We've got a survey contractor who flies pipelines and forest blocks with two-person crews, and repairs its own aircraft between jobs. They want an unarmed electric fixed-wing drone that takes off and lands vertically, with a steerable camera. No runway, no catapult, just a bare or mown patch between trees. We'd build 100 a year.

It should fly for 2 hours on a charge, surveying at 70 to 90 km/h and drawing about 240 W in the cruise. Take-off mass is 10.5 kg at most, with up to 1.5 kg of that in the complete camera unit, mount included. The camera has to see from the horizon to straight down and out to both sides, and crews will swap camera units of different weights. Their chargers are for seven-cell lithium packs, 25.9 V, so stay with that. Span no more than 3.2 m. Taken apart it goes in a van, so no piece longer than 1.8 m, and it should go together in the field with two hand tools at most. They work from -30 to +40 °C and get caught in showers. Their site permits are written around noise, so whatever carries it in the hover should turn no faster than 5,200 rpm.

Rough landings will happen. The bits that get hit should come off and be replaced without cutting the aircraft open. On our side: we're a light plastics and metalwork shop. Nobody here lays up laminates, and we won't be cutting hardened moulding tools for 100 sets a year.

**Design reasoning**

Two hours in the air rules out hovering as a way to travel. With four 440 mm rotors and a little over 11 kg, the ideal hover power is 4 × 27.7^1.5 / √(2 × 1.225 × 0.152) = 956 W. At 58% overall efficiency that is about 1,650 W. A 544 Wh pack used to 90% would keep a multirotor up for 18 minutes. So a wing carries the aircraft, and the rotors work for about two minutes a flight.

**Lifting and cruising want different propellers**

Tilting the lift rotors would save a motor. But a propeller of 152 mm pitch at 5,200 rpm advances only 13 m/s, or 47 km/h, and I need 90. It would also put two tilt mechanisms in the load path for the crews to maintain. I fix four lift rotors and add a tail pusher of 305 mm pitch, which advances 31.5 m/s at 6,200 rpm.

A tail surface would have to stand behind the rear rotors' discs, making each boom some 250 mm longer. I use a swept flying wing instead, with reflex growing towards the tips and two elevons. Span is 2,815 mm and area 0.93 m². At 11.3 kg the lift coefficient is 0.51 at 70 km/h and 0.31 at 90. I estimate the balance point at 13 mm ahead of the neutral point, which is a thin margin to be proved in flight.

The rotors sit at x 80 and 1,172, 454 mm each side. Their discs clear the wing's edges by about 105 mm and the pusher's disc by about 20 mm in plan. Their middle, x 626, lies within 2 mm of the estimated balance point, so all four share the hover equally.

**A wing without laminates**

Solid foam wings dent, and thick formed skins are heavy: each extra 0.4 mm on the outer panels adds about 0.6 kg. There I bond vacuum-formed skins of 0.6 mm ASA to routed foam cores, slotted to leave spanwise webs that stop the skins buckling. Bought carbon tubes take the bending. Soft moulds suit 100 sets.

For structure I take 12 kg and 3 g. One panel then lifts 144 N at 547 mm from its seam, or 79 N·m. The 20 × 16 mm joiner sees 79,000 / 464 = 170 MPa, against some 500 in compression for a lengthwise carbon tube. A 10 mm peg 158 mm behind it takes the twist. A 3 g landing on one skid is worse: 363 N × 243 mm makes 88 N·m, or 190 MPa, and the peg gets 363 × 315 / 158 = 724 N, for which its plywood ribs have yet to be worked out. Laser-cut plywood ribs, doubled where spar and joiner overlap, pass the load across.

ASA shrinks far more than carbon. From +20 to -30 °C the metre of skin outboard of the boom shortens by about 4.5 mm. The spar is therefore bonded only as far out as the boom and slides beyond it, with 8 mm of room at the tip.

The fuselage is a formed 1 mm upper shell on frames, with powder-printed nylon for chin, tail and centre frame, where bosses and joggled lips would defeat forming. Carbon strips edge the long belly hatch and give back part of the bending stiffness it takes away; the stiffness in twist is still to be calculated.

**Booms, and what hits the ground**

Peak rotor thrust is 27.7 × (7,000/5,200)² = 50 N. On a 457 mm arm that bends the boom by 22.8 N·m. The boom is a 24 × 1 mm tube of 7075. Its weakest section is the connector slot, with a modulus near 230 mm³, so about 100 MPa, and under 300 even if the slot's ends triple it as a round hole would, against a yield near 500. A 20 mm tube would bend 1.8 times as far. Carbon would save about 90 g a boom, but the speed controllers are screwed inside and use the aluminium wall as their heat sink.

Each boom hangs from two M5 studs with hand nuts. The nylon hardpoint shrinks 0.8 mm more than the boom over the 182 mm between studs, so the rear sleeve fits the stud closely and the front one has a 7 mm bore. Motor mounts are milled 6061, clamped to the boom's ends and keyed by a dowel, so a replacement comes back upright.

Three rubber feet carry the aircraft, one under the chin and one under each boom. The pusher's axis is only 70 mm above the ground and its blade is 220 mm long, so the blade must park within 17° of level. Legs long enough to avoid that would be 150 mm longer, and would drag through the whole flight. I fit an index sensor and a parking controller. A failed park still breaks a propeller, and that stays open: the controller must report the park to the autopilot, so that it can try again before descending.

**Torque, axis by axis**

- Lift rotors: 239 W ideal at a rotor efficiency of 0.7 is 341 W, or 0.63 N·m at 5,200 rpm and 1.14 N·m at 7,000. The motors give 0.8 continuous and 1.2 peak. That peak has only 5% in hand on an assumed efficiency, so it must be measured on a stand, and a larger motor chosen if it falls short.
- Pusher: 20 A in the climb at 80% efficiency is 414 W, or 0.64 N·m at 6,200 rpm, against 0.8.
- Elevons: at 90 km/h, with a hinge coefficient of 0.5, each needs 0.41 N·m. The servo gives 0.3 continuously and 0.8 at peak, through arm and horn of about 13 mm each, so full deflection at that speed is for moments only.
- Camera roll and tilt: direct-drive motors of 0.1 N·m. That holds 1.5 kg only if it is balanced within 7 mm of the axis, so every head is balanced on the bench. At 3 g a full head puts about 680 N on each roll bearing (44 N × 108 mm / 7 mm), well inside a 6805's static rating of about 2,600 N.

**Balancing different cameras**

The whole head plugs into an aluminium nose ring and is held by four screws; its two leads are unplugged through the hatch. Pegs on the 2.65 kg battery fit one of seven pairs of holes, 12 mm apart, and each step aft balances about 55 g in the nose. Six steps cover 330 g above the fitted head, which I put at 1.0 kg complete. A full 1.5 kg head leaves the balance about 8 mm forward. With the fitted head the pegs are already in the foremost holes, so a lighter head needs ballast. Pegs left six steps aft after a heavier head move the balance 72 × 2.65 / 11.3 = 17 mm back, behind the neutral point, so a nylon knob stands on each wing panel at x 626, over the peg rib. After every change of head or battery the crew hangs the aircraft from two cords noosed round the knobs. If the tail sinks, the pegs go forward or ballast goes into the nose.

**Wires that part with the airframe**

Each lift motor has its own pair of AWG14 wires and its own 45 A contacts, for 16 A in the hover and 43 A for seconds. Blind-mate connectors at wing seam and boom join as the pieces go together. Two pegs offset from the boom's axis let it onto its own wing only. Controller inputs are opto-isolated, so motor current cannot return through the autopilot. A switch in the chin cuts the pack's output without the autopilot's help.

**Building and mending**

Ribs, hardpoint and servo frame thread onto the spar. Servo, elevon and tip follow, then cores, upper skin, leads and lower skin. The fuselage fills from the front: arches, centre frame, avionics, chin and nose ring. Then come tail, pusher and battery deck, and the centre wing is built onto it. In the field the panels slide on and lock with M4 screws, the booms go up on their studs, and the battery and hatch follow. Fins, propellers, booms, panels and head all come off with screws or nuts. A motor mount does too, but its three phase leads have to be unsoldered at the motor. Screws into the boom would reach the wires inside, so two aluminium clamps round it hold each skid, and four screws from below free it with the boom in place. At 500 N a screw and a friction of 0.2 they hold 2 × 0.2 × 2,000 × 0.012 = 9.6 N·m. About 120 N sideways at the foot, 80.5 mm below the boom's axis, therefore turns the skid on its tube, and the crew has to loosen it and set it upright again. Under each screw head the nylon carries 500 / 14.7 = 34 MPa and creeps, so the grip fades unless the crew retightens the screws. Metal plates under the heads must spread the load.

**Check against the brief**

- Take-off mass 10.5 kg: missed. It is 11.3 kg with the fitted head and about 11.8 with a full one. Formed skins on foam are the price of having no laminating.
- Cruise power 240 W: missed, about 270 W estimated.
- Two hours: missed. (490 − 55) / 270 = 1.6 h. Even at 240 W this pack gives 1.8 h; two hours take (480 + 55) / 0.9 = 594 Wh, 0.24 kg more battery, and at 270 W (540 + 55) / 0.9 = 661 Wh, 0.57 kg more. Added wholly at the pack's rear end, that would move the balance 0.57 × 211 / 11.9 = 10 mm back, so room must be found further forward. Curing all three misses means shedding 11.8 + 0.24 − 10.5 = 1.5 kg, but the outer panels' skins weigh only 0.6 / 0.4 × 0.6 = 0.9 kg. Will the buyer pay for a bought-in laminated wing and fuselage, which may still fall short, or allow more mass and power?
- 1.5 kg camera unit: the ring and bearings carry it; handling with the forward balance is to be tested.
- Camera view: met ahead and below, with tilt from 20° up to 100° down and 170° of roll each way, though near 20° up the window's rim cuts off part of the view. Partly missed to the sides: near the horizon the front lift motors and propellers stand in the view. Will the buyer turn the aircraft to see past them, or must the front rotors move?
- 70 to 90 km/h: to be tested.
- 5,200 rpm in the hover: to be tested. It needs a thrust coefficient of 0.080, or 0.084 with a full head, and 0.088 with 0.57 kg more battery as well.
- Span 3.2 m: met, 2,815 mm.
- Longest piece 1.8 m: met, about 1.6 m for a panel with joiner and fin.
- 25.9 V: met.
- Two hand tools: met, 2 and 2.5 mm hex keys.
- No laminating or hardened tools for 100 a year: met, with bought carbon and soft moulds.
- -30 to +40 °C: allowed for in the joints; to be tested, the cold battery above all. Common lithium-ion cells are rated to discharge only down to -20 °C, so the pack needs a heater or cells rated for -30.
- Showers: O-rings seal the studs, but the belly has open vents, and the fan blows what it draws in at the avionics. It needs a baffle there; to be tested.
- Landing on bare or mown ground: missed so far. The camera band clears it by only 15 mm, so a stone can reach it, and each foot is rated for 9 kg, less than the whole aircraft coming down on one. Longer legs, at some drag, and feet that take a 3 g landing on one, 3 × (11.8 + 0.57) = 37 kg, are to be worked out, then tested. In that landing a side force of 120 / (37 × 9.81) = 0.33 of the load already turns a skid, and a longer leg turns it sooner, so the skid's hold on the boom is to be worked out with them.
- Repair without cutting: met for the feet, skids, fins, propellers, booms and head, and for the motor mounts with a soldering iron. Missed for the chin, which carries the front foot and is bonded to the shell. Screws must hold the chin, and the nose be checked for stiffness. Missed too for the aerial, which hangs to 22 mm above the ground with its lead glued inside the closed centre wing. It needs a plug within reach from below.

One more trade-off: six screws hold the hatch, so every battery change means taking out six screws.

**Heavy, low and glued where it lands**

The larger battery and its cold protection, longer legs, stronger feet, skid plates, screwed chin, plug-in aerial, baffle and park signal are not in the model below yet. They hold up its release, as do the answers on the weight and the side view.

design.py (build123d, millimetres) builds the pieces and their assembly, and ends with product, the parts list, where each made piece names the folder of its shop programs. Its other words: bodies: what moves as one, the first standing still; joins: how the copies of a body hold; joints: a tree, each at 0 in the pose drawn; loops: pins that close a linkage; order: each copy with the way it comes from, and how far; show: about six seconds of the product at work; yearly: how many are made in a year; spec: the ratings, loads, sizes and flows of such a product; drives: what moves each axis; tools: tool points with their payload; balances: it walks, flies, swims or balances; harnesses: wires and cables with their ends, holds and runs, cut to length. Part 1 of 5:

FILE: design.py
"""Fixed-wing VTOL survey drone: swept three-piece wing, four lift rotors on two booms, tail pusher, camera head.

Aircraft frame: x aft from the nose, y along the right wing, z up from the fuselage's axis.
Wing frame: the same, tilted so that z = 0 is the chord plane. Of each pair, copy 1 is the left one.
"""
import math
from functools import cache

from build123d import *


HEIGHT = 227
SIDES = (-1, 1)
BOND, EDGE_BOND = 0.2, 0.16  # glue lines: on faces, and between the wing skins' edges
PLY = 3
FAR = 2000

# Fuselage
FUSELAGE_ROWS = [(178, 68, 0), (620, 68, 0), (700, 67, -1), (760, 65, -3), (800, 63.5, -4.5), (850, 61, -6.5), (890, 59, -8), (910, 57.5, -9),
                 (930, 54.5, -10), (950, 49.5, -11.5), (990, 39.5, -15.5), (1016, 35, -18), (1084, 35, -18)]  # x, radius, height of the centre
NOSE_X, BODY_R = FUSELAGE_ROWS[0][:2]
TAIL_X, TAIL_R, TAIL_Z = FUSELAGE_ROWS[-1]
SHELL = 1.0
SINTERED_WALL = 1.5
LIP = (SHELL + 0.3, 2.6)  # depths under the skin between which the joggled lips lie
PARTING, DRAFT = -7, 2  # chin, tail and wing roots are bonded on
HATCH_X = (240, 860)
HATCH_LAP = 14
HATCH_SCREW_X, HATCH_SCREW_ANGLES = (248, 569, 852), (24, 65, 24)  # from the keel: the middle pair holds the hatch's edges on the sills
HATCH_SLOT = (7, 3.6)  # for the end screws, as the hatch grows and shrinks more than the sills
VENT_X, VENT_D, VENT_PITCH = 280, 7, 13  # air outlet under the image computer
FAN_X, FAN_Z, FAN_SIDE, FAN_T, FAN_BORE, FAN_HUB, FAN_SCREWS = 426, -50, 40, 10, 37.4, 21, 32  # draws air through the hatch and blows it at the tray
FAN_BLADES, FAN_STRUT, FAN_WIRE = 7, 2, 1.2
SILL_X, SILL_WIDTH, SILL_T = (255, 859), 12, 2
GROUND_Z, NOSE_FOOT_X, SKID_FOOT_X = -88, 186, 775  # it stands on three rubber feet, with the camera 15 clear
FOOT_D, FOOT_SOLE, FOOT_HEIGHT, FOOT_STUD = 15, 12.6, 10, 10
TAIL_HOOP = (3, 4.5)  # thickness and depth of the rib behind the hatch
COVER_X, COVER_HALF, COVER_OPENING = (346, 389), 43, 32
RING_FRAME_X, ARCH_X, FRAME_WIDTH = (256, 342), (640, 747.5, 836), 9
TRAY_X, TRAY_HALF, TRAY_Z, TRAY_T = (250, 445), 50, 30, 1.52  # aluminium, to spread the heat of radio and computer
DECK_X, DECK_HALF, DECK_Z = (578, 842), 47, 17
KEY_X, KEY_PEG, KEY_PEGS_APART, KEY_PITCH, KEY_PLACES = 695, (6, 6), 40, 12, 7  # the battery's pegs, and the deck's holes that set the balance
CENTRE_FRAME_X, SHELF_Z, HOOP_END_Z = (446, 574), 42, -35
WIRE_PORT, PITOT_PORT = (520, 56, 38, 10), (390, 56, 12, 10)  # x, y, length and width in plan of the ways into the wing roots
INLET_X, INLET_SIZE, INLET_PITCH = 878, (20, 4), 9  # cooling slots

# Wing
APEX_X, SWEEP, ROOT_CHORD, TAPER = 199.5, 0.56, 422.5, 0.1315  # sweep and taper in mm a mm of span
WING_Z, INCIDENCE, DIHEDRAL = 55, 3.3, 1.05
FOIL = {1: (0.177, 0, 0.075), -1: (0.14, -0.15, 0.095)}  # shape terms of the upper and the lower side
REFLEX = (0.125, 0.09)  # shape terms of the reflex, which grows from the seam to the tip and trims the wing with its elevons neutral
SKIN, ELEVON_SKIN = 0.6, 0.8
SEAM_Y, SEAM_GAP, TIP_Y, TIP_CAP = 211, 0.6, 1404.5, 3
ROOT_FILLET, EDGE_BEVEL = 6, 1.2
STUB_RIB_Y = (100, 150, SEAM_Y - SEAM_GAP / 2 - PLY)
PANEL_RIB_Y = (SEAM_Y + SEAM_GAP / 2, 300, 385)
SPAR_SHARE, SPAR_D, SPAR_BORE, SPAR_Y, SPAR_END_ROOM = 0.43, 20, 17, (206, 1382), 8  # outboard of the boom it slides, so the skins may grow and shrink
CORE_SLOTS = [(5, 4), (5, 4), (5, 3), (4, 3), (2, 1)]  # in each foam core, ahead of the spar and behind it
CORE_WEB, CORE_NOSE, CORE_SHARE, CORE_FILLET, CORE_PLAY = 6, 14, 0.82, 7, 0.3  # the solid nose backs the seam of the leading edge
CABLE_WAY, CABLE_SLOT, SERVO_WAY = 0.555, (36, 15), 0.5  # shares of the chord, and the slot in the ribs
DOUBLER_X = [(436, 514), (436, 636), (432, 600)]  # on the first three panel ribs
JOINER_AT, JOINER_D, JOINER_BORE, JOINER_Y, CARRY_D = (460, 36.5), 20, 16, (15, 390), 23
PEG_AT, PEG_D, PEG_BORE, PEG_Y, PEG_SOCKET_D = (618, 27), 10, 7, (150, 305), 12
FRONT_SPAR_AT, FRONT_SPAR_D, FRONT_SPAR_BORE, FRONT_SPAR_HALF = (330, 41), 10, 8, 157
JOINER_PLAY, PEG_PLAY = 0.1, 0.2  # in their sleeves, which are bonded in while the panel is plugged on
JOINER_NOSE, PEG_NOSE, SLEEVE_MOUTH = (8, 1.5), (6, 1.2), 0.5  # lead-ins: length and depth of the tapers, and the sleeves' chamfer
LOCK_AT, LOCK_PITCH, LOCK_BLOCK, LOCK_BOSS = (421, 62.4), 13, (22, 16, 13), (11, 2)
TONGUE, TONGUE_DEPTH = (12, 26, 4.76), 6
CONNECTOR_FLANGE, CONNECTOR_BODY, CONNECTOR_GAP, CONNECTOR_SCREWS = (52, 13, 0.8), (38, 10, 5), 6.9, 45
POWER_CUPS, SIGNAL_CUPS, ANGLED_BACK = (-1, 11), -13, 12  # the first two along the connector: a pair for each motor, and six small ones
SEAM_CONNECTOR_AT = (542, 34.5)
PITOT_Y, PITOT_REACH, PITOT_D, PITOT_TUBE, PITOT_STEM = 175, 45, 6, 4, 30
KNOB_AT = (626, PANEL_RIB_Y[1] + PLY)  # at the balance point, over the peg rib and its doubler
FIN_AT, FIN_T = (1006, -16), 3
FIN_OUTLINE, FIN_HOLES = [(0, 0), (220, -6), (218, 107), (149, 107)], [(41, 5.5), (182, 2.5)]

# Elevons
BAY_Y, ELEVON_GAP, HINGE_SHARE = (978.5, 1350.5), 2.8, 0.715
ELEVON_UP, ELEVON_DOWN = -30, 20
HINGE_DEPTH, COVE, ELEVON_NOSE = 6, 7.4, {1: 4.6, -1: 0}  # axis under the skin; cove and the skins' noses ahead of it
HINGE_WEB_T = 2  # cove web and elevon spar are of the skins' plastic, so that the hinge line stays straight in frost
ELEVON_RIB, ELEVON_BOSS, NOSE_RELIEF = 6, 12, 15  # widths and degrees
END_BEVEL = (3, 25)  # of the horn rib's inboard face: so much at so far under the axis
HINGE_PIN, PIN_HEAD, PIN_GRIP, HINGE_COLLAR = (3, 16), (5, 1), 10, 6
BUSH_D, BUSH_LENGTH, BUSH_FLANGE, BUSH_PLAY = 4.5, 5, (7.5, 0.75), 0.02  # the outer bush lies between the elevon and its pin's head, with this play
HINGE_FLOAT = 0.4  # at the inner bush, for the elevon to grow
HORN_T, HORN_HEIGHT, HORN_LEAD, BALL_D, BALL_STAND, BALL_THREAD = 3, 13, 3, 4.8, 4, 5.2
LINK_LENGTH, LINK_THREAD, ROD_D = 13, 7, 2
SERVO_AT, SERVO_CASE, SERVO_AXIS, SERVO_EARS, SERVO_ARM = (912, -3), (30, 35.5, 10), 7.5, 36, 13
SERVO_BAY_X, SERVO_BAY_Y = (889, 951), (912, 992)
SERVO_COVER_SCREWS = [(894, 972), (946, 932)]
FAIRING_X, FAIRING_Z, FAIRING_R, ROD_SLOT = (900, 948), (10.7, 16), 5.5, (918, 8.4)

# Booms and rotors
BOOM_Y, BOOM_Z, BOOM_D, BOOM_WALL = 454, -7.5, 24, 1
ROTOR_X, STUD_X, STUD_SEAT_Z, STUD_LENGTHS = (80, 1172), (537, 719), (56, 40.5), (62, 46)
ROTOR_ANGLES, PUSHER_ANGLE = (54, 98, 88, 155), 19  # left front, left rear, right front, right rear
NUT_D, NUT_HEIGHT, NUT_THREAD, NUT_DRILL = 16, 22, 11, 13.5
CRUSH_D, CRUSH_WALLS = 9, (1, 1.8)  # the rear sleeve places the boom; the front one's wider bore lets the rib grow and shrink against it
SEAL_CORD, SEAL_GROOVE = 1.5, (13, 1.2)  # an O-ring round each sleeve, squeezed 20%, keeps rain out and brakes the nut
BOOM_RIB_X, BOOM_RIB_WIDTH = (500, 733), 18
SADDLE_TOP, SADDLE_WIDTH, SADDLE_T, SADDLE_SCREWS, SADDLE_GAP, CAP_EAR = 18.5, 44, 14, 37, 1, 5
STUD_TIP, STUD_HOLE = 10.5, 5.1  # the studs' tips reach through the boom's wall, and place the saddles
BOOM_PLUG_AT, BOOM_SLOT, PLUG_FLOAT = (660, 10.8), (54, 12), 0.5
SIDE_KEY, SIDE_KEYS_APART, SIDE_KEY_OFFSET = (4, 9), 62, 4  # two pegs, outboard of the boom's axis, let it onto its own wing only
SKID_X, SKID_WIDTH, SKID_DEPTH = (735, 817), 30, 34
SKID_CLAMPS, SKID_CLAMP_T, SKID_EAR = (13, 72), 10, 7  # places along the skid; screws into the boom would reach its wires
MOUNT_REACH, FLANGE, FLANGE_T, FLANGE_SCREWS = 30, 32, 4, 25
SLEEVE_D, SLEEVE_LENGTH, SLEEVE_PORT, SLIT = 28, 66, 15, 1.2
DOWEL, DOWEL_RISE, DOWEL_REACH = (3, 10), 10.4, 3  # through both flanges into a notch in the boom's end, it keeps the rotor upright
LUG_X, LUG_DROP, LUG_R, LUG_WIDTH, KEEL_DROP, KEEL_FILLET = (15, 60), 16.5, 3.5, 11, 14.2, 7.5
MOTOR_SEAT, PLATE_D, PLATE_T, GUSSET_T, GUSSET_FILLET = 13.5, 46, 3, 3, 5
MOTOR_D, MOTOR_RIM, MOTOR_HEIGHT, MOTOR_BASE, MOTOR_PCD, MOTOR_LEAD = 66, 24, 30, 50, 25, 18  # four M3 on 25, the usual motor face
PROP_R, HUB_D, HUB_T, PROP_SCREWS, PROP_PILOT = 220, 24, 7, 12, 4  # 4 pilot and two M3 at 12, the usual propeller face
LIFT_PITCH, PUSHER_PITCH, BLADE_CONE = 152, 305, 2
BLADE_ROWS = [(8, 14, 0), (22, 15, 0), (36, 23, 3), (54, 33, 7), (76, 39, 8), (102, 38, 8), (130, 35, 6), (158, 29, 4), (182, 24, 1), (200, 18, 0), (212, 13, 0), (PROP_R, 5, 0)]  # radius, chord, offset
HUB_PLATE = (21, 2.5)
ESC_SIZE, ESC_INSET, ESC_SCREWS = (50, 17, 10), 42, (28, 44)  # inside the boom's ends, screwed to its wall from below
TAIL_PLATE_R, TAIL_PLATE_DEPTH, TAIL_PLATE_T, TAIL_VENT = 32.2, 12, 3, (21, 13)
TAIL_SCREW_DEPTH, TAIL_SCREW_ANGLES = 7, (-90, 0, 90)  # from the tail's end and from the keel

# Camera head
HEAD_R, HEAD_WALL, HEAD_LENGTH = 70, 1.6, 161
HEAD_FACE, HEAD_SHOULDER, HEAD_CURVE = (3, 23), 84, [(11, 38), (25, 53.5), (48, 66)]  # x, radius
WINDOW_Z, WINDOW_D, WINDOW_T, APERTURE = 5, 34, 2, 31
PANE_Z, PANE_END, PANE_T, PANE_LAP = -54, 136, 1.2, 5
VIEW_SLOT = 28  # glazed, from the round window down to the chin, so that the camera sees over its whole tilt
BAND_X, BAND_R = 148, 72.5
ROLL_BEARING, TILT_BEARING = (25, 37, 7), (8, 16, 5)  # 6805 and F688
TILT_SEAT = TILT_BEARING[1] + 0.02  # room for retaining compound
BEARING_NIP = 0.15  # the roll bearings stand so far proud of hub and spindle, so that the screws clamp their rings
RIM_X, REGISTER_R, REGISTER_LENGTH = 166, 69.5, 10  # the nose ring's rim is the rear of the band, and the collar plugs into it
COLLAR_WEB, HUB_R, HUB_SCREW_R = 3, 28.5, 24
RING_D, RING_DEPTH, RING_WALL = 133.4, 16, 2
RING_SCREW_X, RING_SCREW_ANGLES = 170.5, (45, 135, 225, 315)  # four flush black screws in the band free the head
HEAD_SCREW_R, COLLAR_WINDOW = 62.5, (46, 24)
BACK_PLATE_X, THIN_PLATE, RETAINER_T, YOKE_T, SPACER = 157, 1.9, 1.52, 3, 18
SPINDLE_PCD, SPINDLE_BORE, SPINDLE_PILOT, STATOR_PCD, GIMBAL_D = 19, 7, 12, 30, 40
STATOR_SEAT, SPRING_EYE, SPRING_WIDTH, SPRING_SWEEP, SPRING_FILLET = 37, 7.2, 2.5, 73, 1  # of the roll motor plate: diameters, and its arms' width, degrees and corners
TILT_X, YOKE_WIDTH, CRADLE_HALF, CRADLE_TOP, CRADLE_WIDTH = 59, 38, 23, 24, 28
TRUNNION_D, TRUNNION_BORE, TRUNNION_PCD, YOKE_BORE = 15, 5, 11, 9
CAMERA_SIZE, LENS, CAMERA_SCREWS = (68, 40, 48), (26, 16), 20
ROLL_RANGE, TILT_RANGE = (-170, 170), (-20, 100)
STOP_AFT, STOP_D, STOP_LENGTH = 19, 6, 22  # a post on the yoke, behind the tilt axis, keeps the camera from winding up its lead
STOP_EAR_REACH, STOP_EAR_WIDTH, STOP_EAR_ANGLE = 23, 6, 35  # just past the range the cradle meets it: looking down with an ear, looking up with its arm

# Equipment: middle x, middle y, length, width, height
BATTERY = (688, 0, 246, 76, 66)
COMPUTER = (294, 0, 66, 56, 22)
AUTOPILOT = (396, -8, 60, 48, 15)
RADIO = (396, 35, 50, 24, 13)
RECEIVER = (sum(COVER_X) / 2, 0, 28, 28, 16)
RANGEFINDER = (212, 0, 18, 30, 12)
CRUISE_ESC = (958, 0, 54, 28, 12)
AERIAL_AT, AERIAL_D, AERIAL_LENGTH, AERIAL_BLOCK = (404, 170), 8, 95, (18, 10)  # it hangs upright under the right centre wing, clear of metal and carbon
RANGEFINDER_Z, CRUISE_ESC_Z, FOAM_T = -61, -48, 3
STRAP_X, STRAP, GRIP_PAD = (664, 796), (20, 1.5), (24, 70, 1)
SWITCH_X, SWITCH_ANGLE, SWITCH_DEPTH, SWITCH_SIZE = 214, 62, 2.4, (20, 10, 4)  # worked by a magnet through the chin's wall
MAIN_SWITCH_CASE, MAIN_SWITCH_BUSH = (13.2, 7.9, 9.7), (6, 9)  # in the chin's right side, opposite the arming switch
LEVER_PIVOT, LEVER_BALL, LEVER_LENGTH, LEVER_TILT = 7, 4.2, 10, 9
COMPUTER_SCREWS = (50, 66)
BOARD_AT, BOARD_SIZE, BOARD_HOLES, BOARD_CORNER = (519, 0, 35), (88, 88, 1.6), (79, 79), 3
WIRE_PADS, WIRE_PAD_PITCH, WIRE_PAD_HOLE = [(38, -8, 90), (38, 8, 270)], 14, 4.4  # of the battery's leads: plus pad's x and y, angle

# Sizes that follow
ELEVON_Y = (BAY_Y[0] + ELEVON_GAP, BAY_Y[1] - ELEVON_GAP)
SPAR_HOLES = [(JOINER_AT, CARRY_D + 1), (FRONT_SPAR_AT, FRONT_SPAR_D + BOND)]
BATTERY_Z = DECK_Z - GRIP_PAD[2]
SWITCH_SEAT = Pos(SWITCH_X, 0, 0) * Rot(-SWITCH_ANGLE, 0, 0) * Pos(0, 0, SWITCH_DEPTH - BODY_R)
MAIN_SWITCH_SEAT = Pos(SWITCH_X, 0, 0) * Rot(180 + SWITCH_ANGLE, 0, 0) * Pos(0, 0, BODY_R - SWITCH_DEPTH)
FOOT_Z = GROUND_Z + FOOT_HEIGHT
ESC_R = BOOM_D / 2 - BOOM_WALL - 0.02
CORE_Y = [(SEAM_Y + LOCK_BLOCK[1] + 2, PANEL_RIB_Y[1]), (PANEL_RIB_Y[1] + 2 * PLY, PANEL_RIB_Y[2]), (PANEL_RIB_Y[2] + 2 * PLY, BOOM_Y - BOOM_RIB_WIDTH / 2),
          (BOOM_Y + BOOM_RIB_WIDTH / 2, SERVO_BAY_Y[0]), (SERVO_BAY_Y[1], BAY_Y[1])]
CONNECTOR_BACK = CONNECTOR_FLANGE[2] + CONNECTOR_BODY[2]
LOCK_Y = SEAM_Y - 0.4  # the seam leans with the dihedral
LINK_Y = ELEVON_Y[0] + HORN_T + BALL_STAND
STUB_Y = (10, SEAM_Y - SEAM_GAP / 2)
SKIN_Y = (SEAM_Y + SEAM_GAP / 2, TIP_Y - TIP_CAP - BOND)
BOOM_X = (ROTOR_X[0] + MOUNT_REACH + FLANGE_T, ROTOR_X[1] - MOUNT_REACH - FLANGE_T)
CRUSH_LENGTHS = [z - BOOM_Z - SADDLE_TOP for z in STUD_SEAT_Z]
BEARING_X = RIM_X + REGISTER_LENGTH
HUB_END = BEARING_X + 2 * ROLL_BEARING[2]
GIMBAL_LENGTH = RETAINER_T + SPACER
CHEEK_Y = CRADLE_HALF + THIN_PLATE
YOKE_HALF = CHEEK_Y + GIMBAL_LENGTH
AIR = Pos(0, 0, HEIGHT)
WING = {side: Pos(0, 0, WING_Z) * Rot(0, INCIDENCE, 0) * Rot(side * DIHEDRAL, 0, 0) for side in SIDES}
TO_WING = WING[1].inverse()
AFT, FORWARD, DOWN = Rot(0, 90, 0), Rot(0, -90, 0), Rot(180, 0, 0)  # where a piece's z points
OUTWARD = {side: Rot(-90 * side, 0, 0) for side in SIDES}
ON_FLOOR = (Align.CENTER, Align.CENTER, Align.MIN)
HANGING = (Align.CENTER, Align.CENTER, Align.MAX)


# ---------------------------------------------------------------- plain solids

def block(x=(-FAR, FAR), y=(-FAR, FAR), z=(-FAR, FAR)):
    return Solid.make_box(x[1] - x[0], y[1] - y[0], z[1] - z[0], Plane((x[0], y[0], z[0])))


def about(middle, width):
    return middle - width / 2, middle + width / 2


def rod(start, end, d):
    way = Vector(end) - Vector(start)
    return Solid.make_cylinder(d / 2, way.length, Plane(start, z_dir=way))


def circle_points(radius, count=4, start=45):
    return [(radius * math.cos(math.radians(start + 360 * k / count)), radius * math.sin(math.radians(start + 360 * k / count))) for k in range(count)]


def corners(length, width):
    return [(i * length / 2, j * width / 2) for i in SIDES for j in SIDES]


def turned(profile):
    """A solid of revolution about z, from (radius, z) corners."""
    with BuildPart() as part:
        with BuildSketch(Plane.XZ):
            Polygon(*profile, align=None)
        revolve(axis=Axis.Z)
    return part.part


def tube(outside, bore, length):
    with BuildPart() as part:
        with BuildSketch():
            Circle(outside / 2)
            Circle(bore / 2, mode=Mode.SUBTRACT)
        extrude(amount=length)
    return part.part


def nosed_tube(outside, bore, length, nose):
    return turned([(bore / 2, 0), (outside / 2 - nose[1], 0), (outside / 2, nose[0]), (outside / 2, length), (bore / 2, length)])


def sleeve_tube(outside, bore, length):
    mouth = bore / 2 + SLEEVE_MOUTH
    return turned([(mouth, 0), (outside / 2, 0), (outside / 2, length), (mouth, length), (bore / 2, length - SLEEVE_MOUTH), (bore / 2, SLEEVE_MOUTH)])


def radial(x, centre, radius, angles):
    """Places round the fuselage, at angles from the keel; their z points out."""
    return [Pos(x, 0, centre) * Rot(180 + angle, 0, 0) * Pos(0, 0, radius) for angle in angles]


def left(piece):
    with BuildPart() as part:
        add(piece.mirror(Plane.XZ))
    return part.part


# ---------------------------------------------------------------- the skin

def fuselage_at(x):
    """Radius and centre height at x, on curves through the rows that never overshoot them."""
    rows, x = FUSELAGE_ROWS, min(max(x, NOSE_X), TAIL_X)
    k = max(i for i in range(len(rows) - 1) if rows[i][0] <= x)
    step = rows[k + 1][0] - rows[k][0]
    t, values = (x - rows[k][0]) / step, []
    for column in (1, 2):
        rates = [0, *((b[column] - a[column]) / (b[0] - a[0]) for a, b in zip(rows, rows[1:])), 0]
        p, q = (2 * u * v / (u + v) if u * v > 0 else 0 for u, v in (rates[k:k + 2], rates[k + 1:k + 3]))
        values.append((1 + 2 * t) * (1 - t) ** 2 * rows[k][column] + t * t * (3 - 2 * t) * rows[k + 1][column] + step * t * (1 - t) * ((1 - t) * p - t * q))
    return values


def stations(start, end):
    return [start, *(x for x in (*range(10, 900, 20), *range(904, FAR, 10)) if start + 5 < x < end - 5), end]


def fuselage(depth, start, end):
    """The fuselage's body between two stations, so far under its skin."""
    return Solid.make_loft([Wire.make_circle(fuselage_at(x)[0] - depth, Plane((x, 0, fuselage_at(x)[1]), (0, 0, -1), (1, 0, 0))) for x in stations(start, end)])


def fuselage_arc(x, depth, edge, face):
    """The section's arc over the top (face 1) or under the belly (-1), from side to side at the height edge."""
    radius, centre = fuselage_at(x)[0] - depth, fuselage_at(x)[1]
    limit = math.radians(90 - DRAFT if face > 0 else 180)  # below its widest line the upper shell runs on straight
    drop = face * (edge - centre) / radius
    half = math.acos(drop) if drop > math.cos(limit) else limit + (math.cos(limit) - drop) / math.sin(limit)
    steps, points, tangents = 12 if face > 0 else 7, [], []
    for k in range(steps + 1):
        angle = half * (2 * k / steps - 1)
        bent = max(min(angle, limit), -limit)
        tangents.append(Vector(0, math.cos(bent), -face * math.sin(bent)) * radius)
        points.append(Vector(x, radius * math.sin(bent), centre + face * radius * math.cos(bent)) + tangents[-1] * (angle - bent))
    return Edge.make_spline(points, [tangents[k] * (2 * half / steps) for k in (0, -1)], parameters=list(range(steps + 1)), scale=False)


def fuselage_wall(outer, inner, start, end, edge, face):
    pairs = [[fuselage_arc(x, depth, edge, face) for depth in (outer, inner)] for x in stations(start, end)]
    return Solid.make_loft([Wire([a, *lines(a @ 1, b @ 1), b, *lines(b @ 0, a @ 0)]) for a, b in pairs])


def leading_edge(y):
    return APEX_X + SWEEP * y


def chord(y):
    return ROOT_CHORD - TAPER * y


def foil(y, share, face):
    """A point on the inside of the upper (1) or lower (-1) skin."""
    (a, b, c), outboard = FOIL[face], max(y - SEAM_Y, 0) / (TIP_Y - SEAM_Y)
    terms = face * chord(y) * (a + b * share + c * share ** 2) - outboard * chord(TIP_Y) * (REFLEX[0] * share + REFLEX[1] * share ** 2)
    return Vector(leading_edge(y) + share * chord(y), y, math.sqrt(share) * (1 - share) * terms + face * EDGE_BOND / 2)


def camber(y, share):
    return (foil(y, share, 1) + foil(y, share, -1)) / 2


def skin_point(y, t, face, out, flared):
    """The point so far outside the foil, at the root t of the chord's share; flared, it swells into the fillet at the fuselage."""
    point = foil(y, t * t, face)
    run = foil(y, (t + 1e-5) ** 2, face) - point
    normal = Vector(-run.Z * face, 0, run.X * face).normalized() if t else Vector(-1, 0, 0)
    moved = point + normal * out
    if flared:
        place = (WING[1] * Pos(point)).position
        radius, centre = fuselage_at(place.X)
        reach = math.hypot(place.Y, place.Z - centre)
        swell = 2 * ROOT_FILLET / (1 + math.exp((reach - radius) / ROOT_FILLET)) * (place.Y / reach) ** 2
        moved += (normal * (1 - t ** 12) + Vector(t ** 12, 0, 0)) * swell
    return moved


def foil_curve(y, face, out, flared=False, bevel=0):
    last, steps = 1 + (min(out, 0) * 6 - bevel / 2) / chord(y), 14  # what lies inside the skins ends short of the trailing edge
    at = lambda k: skin_point(y, last * k / steps, face, out, flared)
    ends = [(at(0.01) - at(0)) * 100, (at(steps) - at(steps - 0.01)) * 100]
    return Edge.make_spline([at(k) for k in range(steps + 1)], ends, parameters=list(range(steps + 1)), scale=False)


def lines(*points):
    return [Edge.make_line(a, b) for a, b in zip(points, points[1:]) if (a - b).length > 1e-6]


def wing_section(y, out):
    upper, lower = foil_curve(y, 1, out), foil_curve(y, -1, out)
    return Wire([upper, *lines(upper @ 1, lower @ 1), lower, *lines(lower @ 0, upper @ 0)])


def half_section(y, face, out, skirt, flared):
    """One side of the section, closed at the glue line or carried on past it by a drafted skirt."""
    curve, floor = foil_curve(y, face, out, flared), face * (EDGE_BOND / 2 - skirt)
    nose, tail = curve @ 0, curve @ 1
    return Wire([curve, *lines(tail, Vector(tail.X + skirt + out, y, floor), Vector(nose.X - skirt / 10, y, floor), nose)])


def skin_section(y, face, flared, wall):
    outer = foil_curve(y, face, SKIN, flared, EDGE_BEVEL if wall == SKIN else 0)
    inner, tail = foil_curve(y, face, SKIN - wall, flared), skin_point(y, 1, face, 0, flared)
    return Wire([outer, *lines(outer @ 1, tail + Vector(SKIN + BOND, 0, 0), tail - Vector(3 * (wall - SKIN), 0, 0), inner @ 1), inner, *lines(inner @ 0, outer @ 0)])


def wing_body(start, end, out=-BOND):
    return Solid.make_loft([wing_section(y, out) for y in (start, end)], ruled=True)


def half_wing(start, end, face, out, skirt):
    return Solid.make_loft([half_section(y, face, out, skirt, False) for y in (start, end)], ruled=True)


def stub_stations(start, end):
    count = round((end - start) / 9)
    return [start + (end - start) * k / count for k in range(count + 1)]


def half_stub(start, end, face, out, skirt):
    return Solid.make_loft([half_section(y, face, out, skirt, True) for y in stub_stations(start, end)])


def skin_plane(x, y, face, out):
    """The tangent plane so far outside the foil, its z pointing out of the wing."""
    at = lambda u, v: foil(v, (u - leading_edge(v)) / chord(v), face)
    normal = (at(x + 1, y) - at(x - 1, y)).cross(at(x, y + 1) - at(x, y - 1)).normalized() * face
    return Plane(at(x, y) + normal * out, z_dir=normal)


def spar_room():
    return rod(SPAR_ENDS[0], SPAR_ENDS[1] + SPAR_WAY * SPAR_END_ROOM, SPAR_D + BOND)


def in_wing(x, y, z):
    return (TO_WING * Pos(x, y, z)).position


def hinge_point(y):
    return foil(y, HINGE_SHARE, 1) + Vector(0, 0, SKIN - HINGE_DEPTH)


SPAR_ENDS = [camber(y, SPAR_SHARE) for y in SPAR_Y]
SPAR_WAY, SPAR_LENGTH = (SPAR_ENDS[1] - SPAR_ENDS[0]).normalized(), int((SPAR_ENDS[1] - SPAR_ENDS[0]).length)
SPAR_PLANE = Plane(SPAR_ENDS[0], x_dir=Vector(0, 1, 0) - SPAR_WAY * SPAR_WAY.Y, z_dir=SPAR_WAY)
COLLAR_SCREWS = radial(RING_SCREW_X, 0, BAND_R, RING_SCREW_ANGLES)
TAIL_SCREWS = radial(TAIL_X - TAIL_SCREW_DEPTH, TAIL_Z, TAIL_R, TAIL_SCREW_ANGLES)
HINGE_WAY = (hinge_point(BAY_Y[1]) - hinge_point(BAY_Y[0])).normalized()
HINGE = Plane(hinge_point(BAY_Y[0]), x_dir=Vector(0, 0, 1).cross(HINGE_WAY), z_dir=HINGE_WAY)  # x forward, y up, z outboard
HINGE_LENGTH = (hinge_point(BAY_Y[1]) - hinge_point(BAY_Y[0])).length
BUSH_SEATS = (-HINGE_FLOAT - BUSH_FLANGE[1], HINGE_LENGTH + BUSH_PLAY + BUSH_FLANGE[1])  # along the hinge
HORN_BALL = hinge_point(LINK_Y) + Vector(-HORN_LEAD, 0, HORN_HEIGHT)
SERVO_BALL = Vector(SERVO_AT[0], LINK_Y, SERVO_AT[1] + SERVO_ARM)
ROD_LENGTH = round((HORN_BALL - SERVO_BALL).length - 2 * (LINK_LENGTH - LINK_THREAD + 1))
SERVO_MIDDLE = (SERVO_AT[0] - SERVO_AXIS + SERVO_CASE[0] / 2, BAY_Y[0] - SERVO_CASE[1] / 2)
SERVO_SCREWS = [(SERVO_MIDDLE[0] + k * SERVO_EARS / 2, SERVO_MIDDLE[1]) for k in SIDES]
FIN_PLANE = Plane(Pos(FIN_AT[0], TIP_Y, FIN_AT[1]) * Rot(0, -INCIDENCE, 0) * Rot(90, 0, 0))  # z points into the right wing


def on_hinge(start, end, d):
    return rod(HINGE.origin + HINGE_WAY * start, HINGE.origin + HINGE_WAY * end, d)


# ---------------------------------------------------------------- fuselage

def hatch_screw_place(x, side, depth=0):
    """On the belly, z pointing out."""
    (radius, centre), (ahead, ahead_centre) = fuselage_at(x), fuselage_at(x - 1)
    angle = HATCH_SCREW_ANGLES[HATCH_SCREW_X.index(x)]
    slope = math.degrees(math.atan(ahead - radius + (centre - ahead_centre) * math.cos(math.radians(angle))))
    return Pos(x, 0, centre) * Rot(180 + side * angle, 0, 0) * Pos(0, 0, radius) * Rot(0, slope, 0) * Pos(0, 0, -depth)


def add_hatch_bosses(x):
    with Locations(*[hatch_screw_place(x, side, LIP[0] + 0.3) for side in SIDES]):
        Cylinder(4.5, 7, align=HANGING)
        Cylinder(2, 20, mode=Mode.SUBTRACT)


def fuselage_openings():
    """In plan: under the top cover, and inside the wing roots for the wires"""
    with BuildSketch() as plan:
        with Locations((RECEIVER[0], 0)):
            RectangleRounded(COVER_OPENING, COVER_OPENING, 4)
        with Locations(*[(WIRE_PORT[0], side * WIRE_PORT[1]) for side in SIDES]):
            RectangleRounded(*WIRE_PORT[2:], 3.5)
        with Locations(PITOT_PORT[:2]):
            RectangleRounded(*PITOT_PORT[2:], 3.5)
    return plan.sketch


def make_fuselage_shell():
    with BuildPart() as part:
        add(fuselage_wall(0, SHELL, NOSE_X + BOND, TAIL_X, PARTING + BOND, 1))
        extrude(fuselage_openings(), amount=FAR, mode=Mode.SUBTRACT)
        for (x, z), d in SPAR_HOLES:
            add(rod((x, -BODY_R, z), (x, BODY_R, z), d), mode=Mode.SUBTRACT)
    return part.part


VENTS = [*((VENT_X + k * VENT_PITCH, side * VENT_PITCH / 2) for k in range(-1, 3) for side in SIDES),
         *((FAN_X + x, y) for x, y in circle_points((FAN_BORE + FAN_HUB) / 4, 8, 0))]


def hatch_slots():
    with BuildSketch() as plan:
        with Locations(*[tuple(hatch_screw_place(x, side, SHELL / 2).position)[:2] for x in HATCH_SCREW_X[::2] for side in SIDES]):
            SlotOverall(*HATCH_SLOT)
    return plan.sketch


def make_belly_hatch():
    with BuildPart() as part:
        add(fuselage_wall(0, SHELL, HATCH_X[0] + SEAM_GAP, HATCH_X[1] - SEAM_GAP, PARTING - BOND, -1))
        with Locations(*[hatch_screw_place(HATCH_SCREW_X[1], side) for side in SIDES]):
            Cylinder(1.7, 8, mode=Mode.SUBTRACT)
        extrude(hatch_slots(), amount=-FAR, mode=Mode.SUBTRACT)
        with Locations((0, 0, -BODY_R)), Locations(*VENTS):
            Cylinder(VENT_D / 2, 10, mode=Mode.SUBTRACT)
    return part.part


def wall_point(x, side, depth, z):
    radius, centre = fuselage_at(x)
    return Vector(x, side * math.sqrt((radius - depth) ** 2 - (z - centre) ** 2), z)


def wall_arc(x, side, depth, low, high):
    return Edge.make_three_point_arc(*(wall_point(x, side, depth, z) for z in (low, (low + high) / 2, high)))


def sill_notches(x, grown=0):
    """Across the fuselage: the room that the sills take from a frame."""
    radius, centre = fuselage_at(x)
    with BuildSketch() as notches:
        with Locations((0, PARTING)):
            Rectangle(FAR, SILL_WIDTH + 0.8 + 2 * grown)
        with Locations((0, centre)):
            Circle(radius - LIP[0] - SILL_T - 0.1 - grown, mode=Mode.SUBTRACT)
    return notches.sketch


def make_chin_shell():
    ring_end, seat = NOSE_X + RING_DEPTH + 1, RING_D / 2 + EDGE_BOND
    with BuildPart() as part:
        with BuildSketch():  # wall, with the ring's seat in front and the hatch's lip behind
            Polygon((NOSE_X + BOND, BODY_R), (HATCH_X[0], BODY_R), (HATCH_X[0], BODY_R - LIP[0]), (HATCH_X[0] + HATCH_LAP, BODY_R - LIP[0]),
                    (HATCH_X[0] + HATCH_LAP, BODY_R - LIP[1]), (HATCH_X[0] - 4, BODY_R - LIP[1]), (HATCH_X[0] - 6, BODY_R - SINTERED_WALL),
                    (ring_end, BODY_R - SINTERED_WALL), (ring_end, seat), (NOSE_X + BOND, seat), align=None)
        revolve(axis=Axis.X)
        add(block(z=(-FAR, PARTING)), mode=Mode.INTERSECT)
        with BuildSketch(Plane.YZ.offset(ring_end + 1)):  # lips inside the upper shell
            Circle(BODY_R - LIP[0])
            Circle(BODY_R - LIP[1], mode=Mode.SUBTRACT)
            with Locations((0, PARTING)):
                Rectangle(FAR, HATCH_LAP, mode=Mode.INTERSECT)
        extrude(amount=HATCH_X[0] - ring_end - 10)
        x, _, length, width, _ = RANGEFINDER
        add(block(about(x, length), about(0, width), (-FAR, RANGEFINDER_Z)) & rod((0, 0, 0), (FAR, 0, 0), 2 * (BODY_R - SHELL)))
        with BuildSketch(Plane.XY.offset(RANGEFINDER_Z)):  # the rangefinder looks down through its seat
            with Locations((x, 0)):
                RectangleRounded(length - 7, width - 7, 3)
        extrude(amount=-20, mode=Mode.SUBTRACT)
        with Locations(SWITCH_SEAT):
            Box(*SWITCH_SIZE[:2], SINTERED_WALL, align=HANGING)
        with Locations(MAIN_SWITCH_SEAT):  # a pocket keeps the switch from turning
            Box(MAIN_SWITCH_CASE[0] + 4, MAIN_SWITCH_CASE[1] + 4, 2 * SINTERED_WALL)
            Box(MAIN_SWITCH_CASE[0] + 0.5, MAIN_SWITCH_CASE[1] + 0.5, 5, align=HANGING, mode=Mode.SUBTRACT)
            Cylinder(MAIN_SWITCH_BUSH[0] / 2 + 0.2, 10, mode=Mode.SUBTRACT)
        add(rod((NOSE_FOOT_X, 0, FOOT_Z), (NOSE_FOOT_X, 0, 0), FOOT_D) - rod((0, 0, 0), (FAR, 0, 0), 2 * seat + 1))  # the foot's boss bears on the nose ring
        with Locations((NOSE_FOOT_X, 0, FOOT_Z)):
            Cylinder(2.5, FOOT_STUD + 3, align=ON_FLOOR, mode=Mode.SUBTRACT)
        add_hatch_bosses(HATCH_SCREW_X[0])
    return part.part


def tail_section(x):
    """The belly's wall, with a joggled lip on each side that reaches up into the upper shell."""
    low, high = about(PARTING, HATCH_LAP)
    edges = [fuselage_arc(x, 0, PARTING, -1), fuselage_arc(x, SINTERED_WALL, low, -1)]
    for side in SIDES:
        at = lambda depth, z: wall_point(x, side, depth, z)
        edges += lines(at(0, PARTING), at(LIP[0], PARTING)) + lines(at(LIP[0], high), at(LIP[1], high)) + lines(at(LIP[1], low), at(SINTERED_WALL, low))
        edges += [wall_arc(x, side, depth, foot, high) for depth, foot in zip(LIP, (PARTING, low))]
    return Wire(edges)


def make_tail_shell():
    plate_x = TAIL_X - TAIL_PLATE_DEPTH
    with BuildPart() as part:
        add(Solid.make_loft([tail_section(x) for x in stations(HATCH_X[1], TAIL_X)]))
        add(fuselage_wall(*LIP, HATCH_X[1] - HATCH_LAP, HATCH_X[1] + 6, PARTING - HATCH_LAP / 2 - 1, -1))  # lip under the hatch
        radius, centre = fuselage_at(HATCH_X[1])
        with BuildSketch(Plane.YZ.offset(HATCH_X[1] - 2)):
            with Locations((0, centre)):
                Circle(radius - 2)
                Circle(radius - TAIL_HOOP[1], mode=Mode.SUBTRACT)
            with Locations((0, PARTING - HATCH_LAP / 2 - 2)):
                Rectangle(FAR, FAR, align=(Align.CENTER, Align.MIN), mode=Mode.SUBTRACT)
        extrude(amount=TAIL_HOOP[0])
        add(rod((plate_x - 3, 0, TAIL_Z), (TAIL_X, 0, TAIL_Z), 2 * (TAIL_R - SHELL - EDGE_BOND)))  # a ring, in which the tail plate slides up to a shoulder
        for start, bore in ((plate_x, TAIL_PLATE_R + 0.1), (plate_x - 4, TAIL_PLATE_R - 2.5)):
            add(rod((start, 0, TAIL_Z), (FAR, 0, TAIL_Z), 2 * bore), mode=Mode.SUBTRACT)
        with Locations(*TAIL_SCREWS):
            CounterSinkHole(1.7, 3.4, 5, counter_sink_angle=90)
        x, _, length, width, _ = CRUISE_ESC
        for side in SIDES:  # rails that hold the controller in the cooling air
            add(block(about(x, length), about(side * (width / 2 - 3), 3), (-FAR, CRUISE_ESC_Z)) & fuselage(SHELL, HATCH_X[1], plate_x))
        with BuildSketch(Plane.XY.offset(CRUISE_ESC_Z)):
            with Locations((INLET_X, 0)), GridLocations(0, INLET_PITCH, 1, 3):
                SlotOverall(*INLET_SIZE)
        extrude(amount=-BODY_R, mode=Mode.SUBTRACT)
        add_hatch_bosses(HATCH_SCREW_X[2])
    return part.part


def make_centre_frame():
    """Carries the wing's tube, the power board and the fan"""
    radius, (front, rear) = BODY_R - LIP[0], CENTRE_FRAME_X
    with BuildPart() as part:
        for start, width, web, thickness, top in ((front, 2 * (JOINER_AT[0] - front), JOINER_AT[0] - 2, 4, JOINER_AT[1]), (rear - 10, 10, rear - 2, 2, SHELF_Z)):
            with BuildSketch(Plane.YZ.offset(start)):  # hoop, joggled round the sills
                Circle(radius)
                Circle(radius - SINTERED_WALL, mode=Mode.SUBTRACT)
                add(sill_notches(start, SINTERED_WALL))
                Circle(radius, mode=Mode.INTERSECT)
            extrude(amount=width)
            with BuildSketch(Plane.YZ.offset(web)):  # its web, open below
                Circle(radius - 1)
                with BuildSketch(mode=Mode.SUBTRACT):
                    Circle(radius - FRAME_WIDTH)
                    with Locations((0, top)):
                        Rectangle(FAR, FAR, align=(Align.CENTER, Align.MAX), mode=Mode.INTERSECT)
            extrude(amount=thickness)
        extrude(Plane.YZ * sill_notches(front), amount=FAR, mode=Mode.SUBTRACT)
        add(block(x=(BOARD_AT[0], FAR), z=(-FAR, HOOP_END_Z)), mode=Mode.SUBTRACT)  # the battery's front end goes up into the rear hoop
        inside = rod((0, 0, 0), (FAR, 0, 0), 2 * radius - 1)
        across = [(JOINER_AT[0], side * BODY_R, JOINER_AT[1]) for side in SIDES]
        add(rod(*across, CARRY_D + 4) & inside)
        add(block((JOINER_AT[0], rear - 1), about(0, BOARD_SIZE[1]), (SHELF_Z, SHELF_Z + 2)))
        for side in SIDES:  # ribs take the push of the plugs
            add(block((JOINER_AT[0], rear - 1), about(side * (BOARD_HOLES[1] / 2 - 5), 2), (SHELF_Z, SHELF_Z + 11)))
        add(rod(*across, CARRY_D + BOND), mode=Mode.SUBTRACT)
        with Locations((BOARD_AT[0], 0, SHELF_Z)):
            Box(BOARD_HOLES[0] - 10, BOARD_HOLES[1] - 16, 10, mode=Mode.SUBTRACT)
        with Locations(BOARD_AT), GridLocations(*BOARD_HOLES, 2, 2):
            Cylinder(4, SHELF_Z - BOARD_AT[2], align=ON_FLOOR)
            Cylinder(2, 20, mode=Mode.SUBTRACT)
        add(block(about(FAN_X, FAN_SIDE + 4), about(0, FAN_SIDE + 4), (-FAR, FAN_Z + 6)) & inside)  # the fan's duct reaches down to the hatch
        with Locations((FAN_X, 0, FAN_Z)):
            Box(FAN_SIDE + 0.6, FAN_SIDE + 0.6, BODY_R, align=HANGING, mode=Mode.SUBTRACT)
            Cylinder(FAN_BORE / 2, 20, mode=Mode.SUBTRACT)
            with GridLocations(FAN_SCREWS, FAN_SCREWS, 2, 2):
                Cylinder(1.15, 20, mode=Mode.SUBTRACT)
            with Locations((0, FAN_SIDE / 2, 2)):  # its lead
                Box(8, 6, BODY_R, align=HANGING, mode=Mode.SUBTRACT)
        add_hatch_bosses(HATCH_SCREW_X[1])
    return part.part


def make_ring_frame():
    """The avionics tray is bonded under its cross bar"""
    radius = BODY_R - LIP[0]
    with BuildPart() as part:
        with BuildSketch():
            Circle(radius)
            with BuildSketch(mode=Mode.SUBTRACT) as windows:
                Circle(radius - FRAME_WIDTH + 2)
                with Locations((0, TRAY_Z + TRAY_T)):
                    Rectangle(FAR, FRAME_WIDTH, align=(Align.CENTER, Align.MIN), mode=Mode.SUBTRACT)
                fillet(windows.vertices().filter_by_position(Axis.Y, TRAY_Z + PLY + 1, FAR), 2)
            add(sill_notches(RING_FRAME_X[0]), mode=Mode.SUBTRACT)
        extrude(amount=PLY)
    return part.part


def arch(x):
    """A frame over the battery, open toward the hatch; the deck is bonded under it"""
    radius, centre = fuselage_at(x + PLY)
    with BuildPart() as part:
        with BuildSketch():
            with Locations((0, centre)):
                Circle(radius - LIP[0] + 0.05)
            with Locations((0, DECK_Z + PLY)):
                Rectangle(2 * (DECK_HALF + BOND), FAR, align=(Align.CENTER, Align.MAX), mode=Mode.SUBTRACT)
            with Locations((0, PARTING - HATCH_LAP)):
                Rectangle(FAR, FAR, align=(Align.CENTER, Align.MAX), mode=Mode.SUBTRACT)
            with Locations((0, (DECK_Z + centre + radius) / 2)):
                SlotOverall(50, 18, mode=Mode.SUBTRACT)
            add(sill_notches(x + PLY), mode=Mode.SUBTRACT)
        extrude(amount=PLY)
    return part.part


def make_front_arch():
    return arch(ARCH_X[0])


def make_middle_arch():
    return arch(ARCH_X[1])


def make_rear_arch():
    return arch(ARCH_X[2])


def make_avionics_tray():
    with BuildPart() as part:
        with BuildSketch():
            with Locations((sum(TRAY_X) / 2, 0)):
                RectangleRounded(TRAY_X[1] - TRAY_X[0], 2 * TRAY_HALF - 1, 4)
            with Locations(COMPUTER[:2]), GridLocations(*COMPUTER_SCREWS, 2, 2):
                Circle(1.7, mode=Mode.SUBTRACT)
            with Locations((RECEIVER[0] - 11, -36)):  # the receiver's lead
                Circle(7, mode=Mode.SUBTRACT)
        extrude(amount=TRAY_T)
    return part.part


def make_battery_deck():
    with BuildPart() as part:
        with BuildSketch():
            with Locations((sum(DECK_X) / 2, 0)):
                RectangleRounded(DECK_X[1] - DECK_X[0], 2 * DECK_HALF, 4)
            with Locations(*[(x, side * (BATTERY[3] + STRAP[1]) / 2) for x in STRAP_X for side in SIDES]):
                SlotOverall(STRAP[0] + 6, 4, mode=Mode.SUBTRACT)
            with Locations((KEY_X + KEY_PITCH * (KEY_PLACES - 1) / 2, 0)), GridLocations(KEY_PITCH, KEY_PEGS_APART, KEY_PLACES, 2):
                Circle(KEY_PEG[0] / 2 + 0.15, mode=Mode.SUBTRACT)
        extrude(amount=PLY)
    return part.part


def make_top_cover():
    with BuildPart() as part:
        for x, drop in zip(COVER_X, (1.5, 2.8)):  # its sides follow the wing down
            with BuildSketch(Plane.YZ.offset(x)):
                with BuildLine():
                    edge = BODY_R + 0.6 - drop
                    ThreePointArc((-COVER_HALF, edge), (0, BODY_R + 1.1), (COVER_HALF, edge))
                    Polyline((COVER_HALF, edge), (COVER_HALF, edge - 8), (-COVER_HALF, edge - 8), (-COVER_HALF, edge))
                make_face()
        loft(ruled=True)
        add(rod((0, 0, 0), (FAR, 0, 0), 2 * BODY_R + BOND), mode=Mode.SUBTRACT)
        wing = WING[1] * half_stub(STUB_Y[0], COVER_HALF + 10, 1, SKIN + BOND, 0)
        add(wing, mode=Mode.SUBTRACT)
        add(wing.mirror(Plane.XZ), mode=Mode.SUBTRACT)
    return part.part


def make_battery_key():
    """Bonded on the battery. Each step aft along the deck's holes balances about 55 g more in the nose"""
    d, height = KEY_PEG
    with BuildPart() as part:
        with BuildSketch():
            RectangleRounded(30, KEY_PEGS_APART + 20, 4)
        extrude(amount=GRIP_PAD[2])
        with GridLocations(0, KEY_PEGS_APART, 1, 2):
            Cylinder(d / 2, GRIP_PAD[2] + height, align=ON_FLOOR)
        chamfer(part.edges().group_by(Axis.Z)[-1], 1)
    return part.part


def make_battery_pad():
    """Cushions the battery under its strap"""
    with BuildPart() as part:
        with BuildSketch():
            RectangleRounded(*GRIP_PAD[:2], 3)
        extrude(amount=GRIP_PAD[2])
    return part.part


def make_foam_pad():
    with BuildPart() as part:
        with BuildSketch():
            RectangleRounded(AUTOPILOT[2] - 4, AUTOPILOT[3] - 4, 3)
        extrude(amount=FOAM_T)
    return part.part


# Turned pieces: their outside and their inside as (radius, z), each from z = 0 on
RIM_LENGTH, RING_LENGTH, RING_BORE = NOSE_X - RIM_X, NOSE_X + RING_DEPTH - RIM_X, RING_D / 2 - RING_WALL
NOSE_RING = ([(BAND_R - 0.2, 0), (BAND_R, 0.2), (BAND_R, RIM_LENGTH - 1), (BAND_R - 1, RIM_LENGTH), (RING_D / 2, RIM_LENGTH), (RING_D / 2, RING_LENGTH - 0.5), (RING_D / 2 - 0.5, RING_LENGTH)],
             [(REGISTER_R + 0.5, 0), (REGISTER_R, 0.5), (REGISTER_R, REGISTER_LENGTH + 0.3), (RING_BORE, REGISTER_LENGTH + 0.3), (RING_BORE, RING_LENGTH)])
TAIL_PLATE = ([(TAIL_PLATE_R - 0.3, 0), (TAIL_PLATE_R, 0.3), (TAIL_PLATE_R, TAIL_PLATE_DEPTH - 0.5), (TAIL_PLATE_R - 0.5, TAIL_PLATE_DEPTH)],
              [(7.5, 0), (7, 0.5), (7, TAIL_PLATE_T), (TAIL_PLATE_R - 3.5, TAIL_PLATE_T), (TAIL_PLATE_R - 3.5, TAIL_PLATE_DEPTH)])
NOSE_RING_PLACE, COLLAR_PLACE, TAIL_PLATE_PLACE = Pos(RIM_X, 0, 0) * AFT, Pos(BAND_X, 0, 0) * AFT, Pos(TAIL_X, 0, TAIL_Z) * FORWARD


def seen_from(place, places):
    return [place.inverse() * other for other in places]


def lathe_blank(profiles):
    return turned(profiles[0] + profiles[1][::-1])


def make_nose_ring():
    with BuildPart() as part:
        add(lathe_blank(NOSE_RING))
        with Locations(*seen_from(NOSE_RING_PLACE, COLLAR_SCREWS)):
            CounterSinkHole(1.7, 3.4, 5, counter_sink_angle=90)
    return part.part


def make_tail_plate():
    with BuildPart() as part:
        add(lathe_blank(TAIL_PLATE))
        with PolarLocations(MOTOR_PCD / 2, 4, 45):
            Hole(1.7)
        with PolarLocations(TAIL_VENT[0], 4):  # cooling air and the motor's leads
            Hole(TAIL_VENT[1] / 2)
        with Locations(*seen_from(TAIL_PLATE_PLACE, TAIL_SCREWS)):
            Hole(1.5, 8)
    return part.part

# ---------------------------------------------------------------- wing

@cache
def root_line(face):
    """In plan, where the underside of a centre wing skin meets the fuselage, from the leading to the trailing edge."""
    points = []
    for k in range(25):
        inside, outside, gap = STUB_Y[0], BODY_R + 1, max(BOND * (2 - k / 6), EDGE_BOND)  # the glue line widens round the leading edge
        while outside - inside > 0.005:
            point = skin_point((inside + outside) / 2, k / 24, face, SKIN - SHELL * (face > 0), True)
            place = (WING[1] * Pos(point)).position
            inside, outside = (point.Y, outside) if math.hypot(place.Y, place.Z) < BODY_R + gap else (inside, point.Y)
        points.append((point.X, point.Y))
    return points


def root_trim(face):
    line = root_line(face)
    (front, front_y), (rear, rear_y) = line[0], line[-1]
    with BuildLine() as trim:
        Line((front, front_y + 8), line[0])
        Spline(*line)
        Line(line[-1], (rear + 8, rear_y))
    return trim.wire()


def lock_notch():
    with BuildSketch() as plan:
        with Locations(tuple(in_wing(LOCK_AT[0], LOCK_Y, LOCK_AT[1]))[:2]):
            SlotCenterToCenter(LOCK_PITCH, LOCK_BOSS[0] + 2 * BOND, rotation=90)
    return plan.sketch


AERIAL_SEAT = Pos((WING[1] * Location(skin_plane(*AERIAL_AT, -1, 0))).position)  # upright in the aircraft's frame


def aerial_hole():
    with BuildSketch() as plan:
        with Locations(AERIAL_AT):
            Circle(AERIAL_D / 2 + 0.3)
    return plan.sketch


def pitot_notch():
    with BuildSketch() as plan:
        with Locations((leading_edge(PITOT_Y) - 7.5, PITOT_Y)):
            SlotOverall(24, PITOT_D + 1)
    return plan.sketch


@cache
def stub_skin(face):
    trim = root_trim(face)
    with BuildPart() as part:
        add(Solid.make_loft([skin_section(y, face, True, SHELL) for y in stub_stations(*STUB_Y)]))
        with BuildSketch():
            with BuildLine():
                add(trim)
                Polyline(trim @ 1, ((trim @ 1).X, 0), (0, 0), (0, (trim @ 0).Y), trim @ 0)
            make_face()
            if face > 0:
                add(lock_notch())
        extrude(amount=BODY_R, dir=(0, 0, face), mode=Mode.SUBTRACT)
    return part.part


def notched(skin):
    with BuildPart() as part:
        add(skin)
        extrude(pitot_notch(), amount=BODY_R, both=True, mode=Mode.SUBTRACT)
    return part.part


def make_right_centre_wing_upper_skin():
    return notched(stub_skin(1))


def make_right_centre_wing_lower_skin():
    with BuildPart() as part:
        add(notched(stub_skin(-1)))
        extrude(aerial_hole(), amount=-BODY_R, mode=Mode.SUBTRACT)
    return part.part


def make_left_centre_wing_upper_skin():
    return left(stub_skin(1))


def make_left_centre_wing_lower_skin():
    return left(stub_skin(-1))


def bay_corners():
    """The elevon's bay in plan: the cove's two ends, then two corners behind the trailing edge."""
    cove = [(hinge_point(y).X - COVE / HINGE_WAY.Y, y) for y in BAY_Y]
    return cove + [(leading_edge(y) + chord(y) + 8, y) for y in BAY_Y[::-1]]


def panel_openings(face):
    with BuildSketch() as plan:
        with Locations(*[tuple(in_wing(x, BOOM_Y, seat if face > 0 else BOOM_Z + SADDLE_TOP))[:2] for x, seat in zip(STUD_X, STUD_SEAT_Z)]):
            Circle(NUT_D / 2 + 0.4)
        if face > 0:
            add(lock_notch())
            with Locations((ROD_SLOT[0] + 25, LINK_Y)):
                SlotOverall(50, ROD_SLOT[1])
        else:  # boom socket and servo cover
            with Locations(tuple(in_wing(BOOM_PLUG_AT[0], BOOM_Y, BOOM_PLUG_AT[1]))[:2]):
                RectangleRounded(SIDE_KEYS_APART + 8, CONNECTOR_FLANGE[1] + 1, 2.5)
            with Locations((sum(SERVO_BAY_X) / 2, sum(SERVO_BAY_Y) / 2 + 3)):
                RectangleRounded(SERVO_BAY_X[1] - SERVO_BAY_X[0], SERVO_BAY_Y[1] - SERVO_BAY_Y[0] - 6, 4)
    return plan.sketch


@cache
def panel_skin(face):
    with BuildPart() as part:
        add(Solid.make_loft([skin_section(y, face, False, SKIN) for y in SKIN_Y], ruled=True))
        with BuildSketch() as plan:
            Polygon(*bay_corners()[::-1], align=None)
            fillet(plan.vertices(), 2.5)
            add(panel_openings(face))
        extrude(amount=BODY_R, both=True, mode=Mode.SUBTRACT)
    return part.part


def make_right_wing_upper_skin():
    return panel_skin(1)


def make_right_wing_lower_skin():
    return panel_skin(-1)


def make_left_wing_upper_skin():
    return left(panel_skin(1))


def make_left_wing_lower_skin():
    return left(panel_skin(-1))


def rib(y, reach=None):
    """The plywood rib whose inboard face is at y, lying flat: x as in the wing, y up"""
    middle, in_panel, at_seam = y + PLY / 2, y > SEAM_Y, abs(y - SEAM_Y) < 2 * PLY
    flat = lambda point: (point.X, point.Z)
    crossing = lambda at: flat(in_wing(at[0], middle, at[1]))
    nose, end = reach or (camber(y, 0.02).X, camber(y, 0.94).X)
    with BuildPart() as part:
        with BuildSketch():
            for station, mode in ((y, Mode.ADD), (y + PLY, Mode.INTERSECT)):  # a square edge has to fit at both faces
                add(Plane.XZ.offset(-station).to_local_coords(Face(wing_section(station, (0 if in_panel else SKIN - SHELL) - 0.15))), mode=mode)
            with Locations(((nose + end) / 2, 0)):
                Rectangle(end - nose, FAR, mode=Mode.INTERSECT)
            tubes = [(JOINER_AT, JOINER_D if in_panel else CARRY_D, y < JOINER_Y[1]), (PEG_AT, PEG_D if in_panel else PEG_SOCKET_D, PEG_Y[0] <= y < PEG_Y[1]),
                     (FRONT_SPAR_AT, FRONT_SPAR_D, y < FRONT_SPAR_HALF)]
            taken = []
            for at, d, passes in tubes:
                if passes:
                    taken.append((crossing(at)[0], d))
                    with Locations(crossing(at)):
                        Circle((d + BOND) / 2, mode=Mode.SUBTRACT)
            if in_panel:
                with Locations(flat(camber(middle, SPAR_SHARE))):
                    SlotOverall((SPAR_D + PLY * SPAR_WAY.X) / SPAR_WAY.Y + BOND, SPAR_D + BOND, mode=Mode.SUBTRACT)
            if at_seam:
                taken.append((LOCK_AT[0], LOCK_BLOCK[0]))
                with Locations(crossing(SEAM_CONNECTOR_AT)):
                    Rectangle(CONNECTOR_BODY[0] + 2 * BOND, CONNECTOR_BODY[1] + 2 * BOND, mode=Mode.SUBTRACT)
                with Locations(crossing(LOCK_AT)):
                    Rectangle(LOCK_BLOCK[0] + BOND, 2 * (LOCK_BLOCK[2] + LOCK_BOSS[1]) + BOND, mode=Mode.SUBTRACT)
            else:
                with Locations(flat(cable_way(middle))):
                    SlotOverall(*CABLE_SLOT, mode=Mode.SUBTRACT)
            for share in (0.1, 0.2, 0.3):  # lightening holes, but none between joiner and main spar
                centre, d = camber(middle, share), round((foil(y, share, 1) - foil(y, share, -1)).Z) - 13
                loaded = at_seam or SEAM_Y < y < JOINER_Y[1] and centre.X > JOINER_AT[0]
                if not loaded and all(abs(centre.X - x) > (d + size) / 2 + 6 for x, size in taken):
                    with Locations(flat(centre)):
                        Circle(d / 2, mode=Mode.SUBTRACT)
        extrude(amount=PLY, dir=(0, 0, 1))
    return part.part


def cable_way(y):
    """The middle of the wires' way through the ribs."""
    if y > SEAM_Y:
        return camber(y, CABLE_WAY)
    share = min((y - BODY_R) / (STUB_RIB_Y[1] - BODY_R), 1)
    return in_wing(WIRE_PORT[0] + share * (SEAM_CONNECTOR_AT[0] - WIRE_PORT[0]), y, SEAM_CONNECTOR_AT[1] - 2)


def make_centre_root_rib():
    return rib(STUB_RIB_Y[0])


def make_centre_middle_rib():
    return rib(STUB_RIB_Y[1])


def make_centre_seam_rib():
    return rib(STUB_RIB_Y[2])


def make_panel_seam_rib():
    return rib(PANEL_RIB_Y[0])


def make_peg_rib():
    return rib(PANEL_RIB_Y[1])


def make_joiner_rib():
    return rib(PANEL_RIB_Y[2])


def doubler(k):
    """Doubles a rib where it hands the main spar's load to the joiner"""
    return rib(PANEL_RIB_Y[k] + PLY, DOUBLER_X[k])
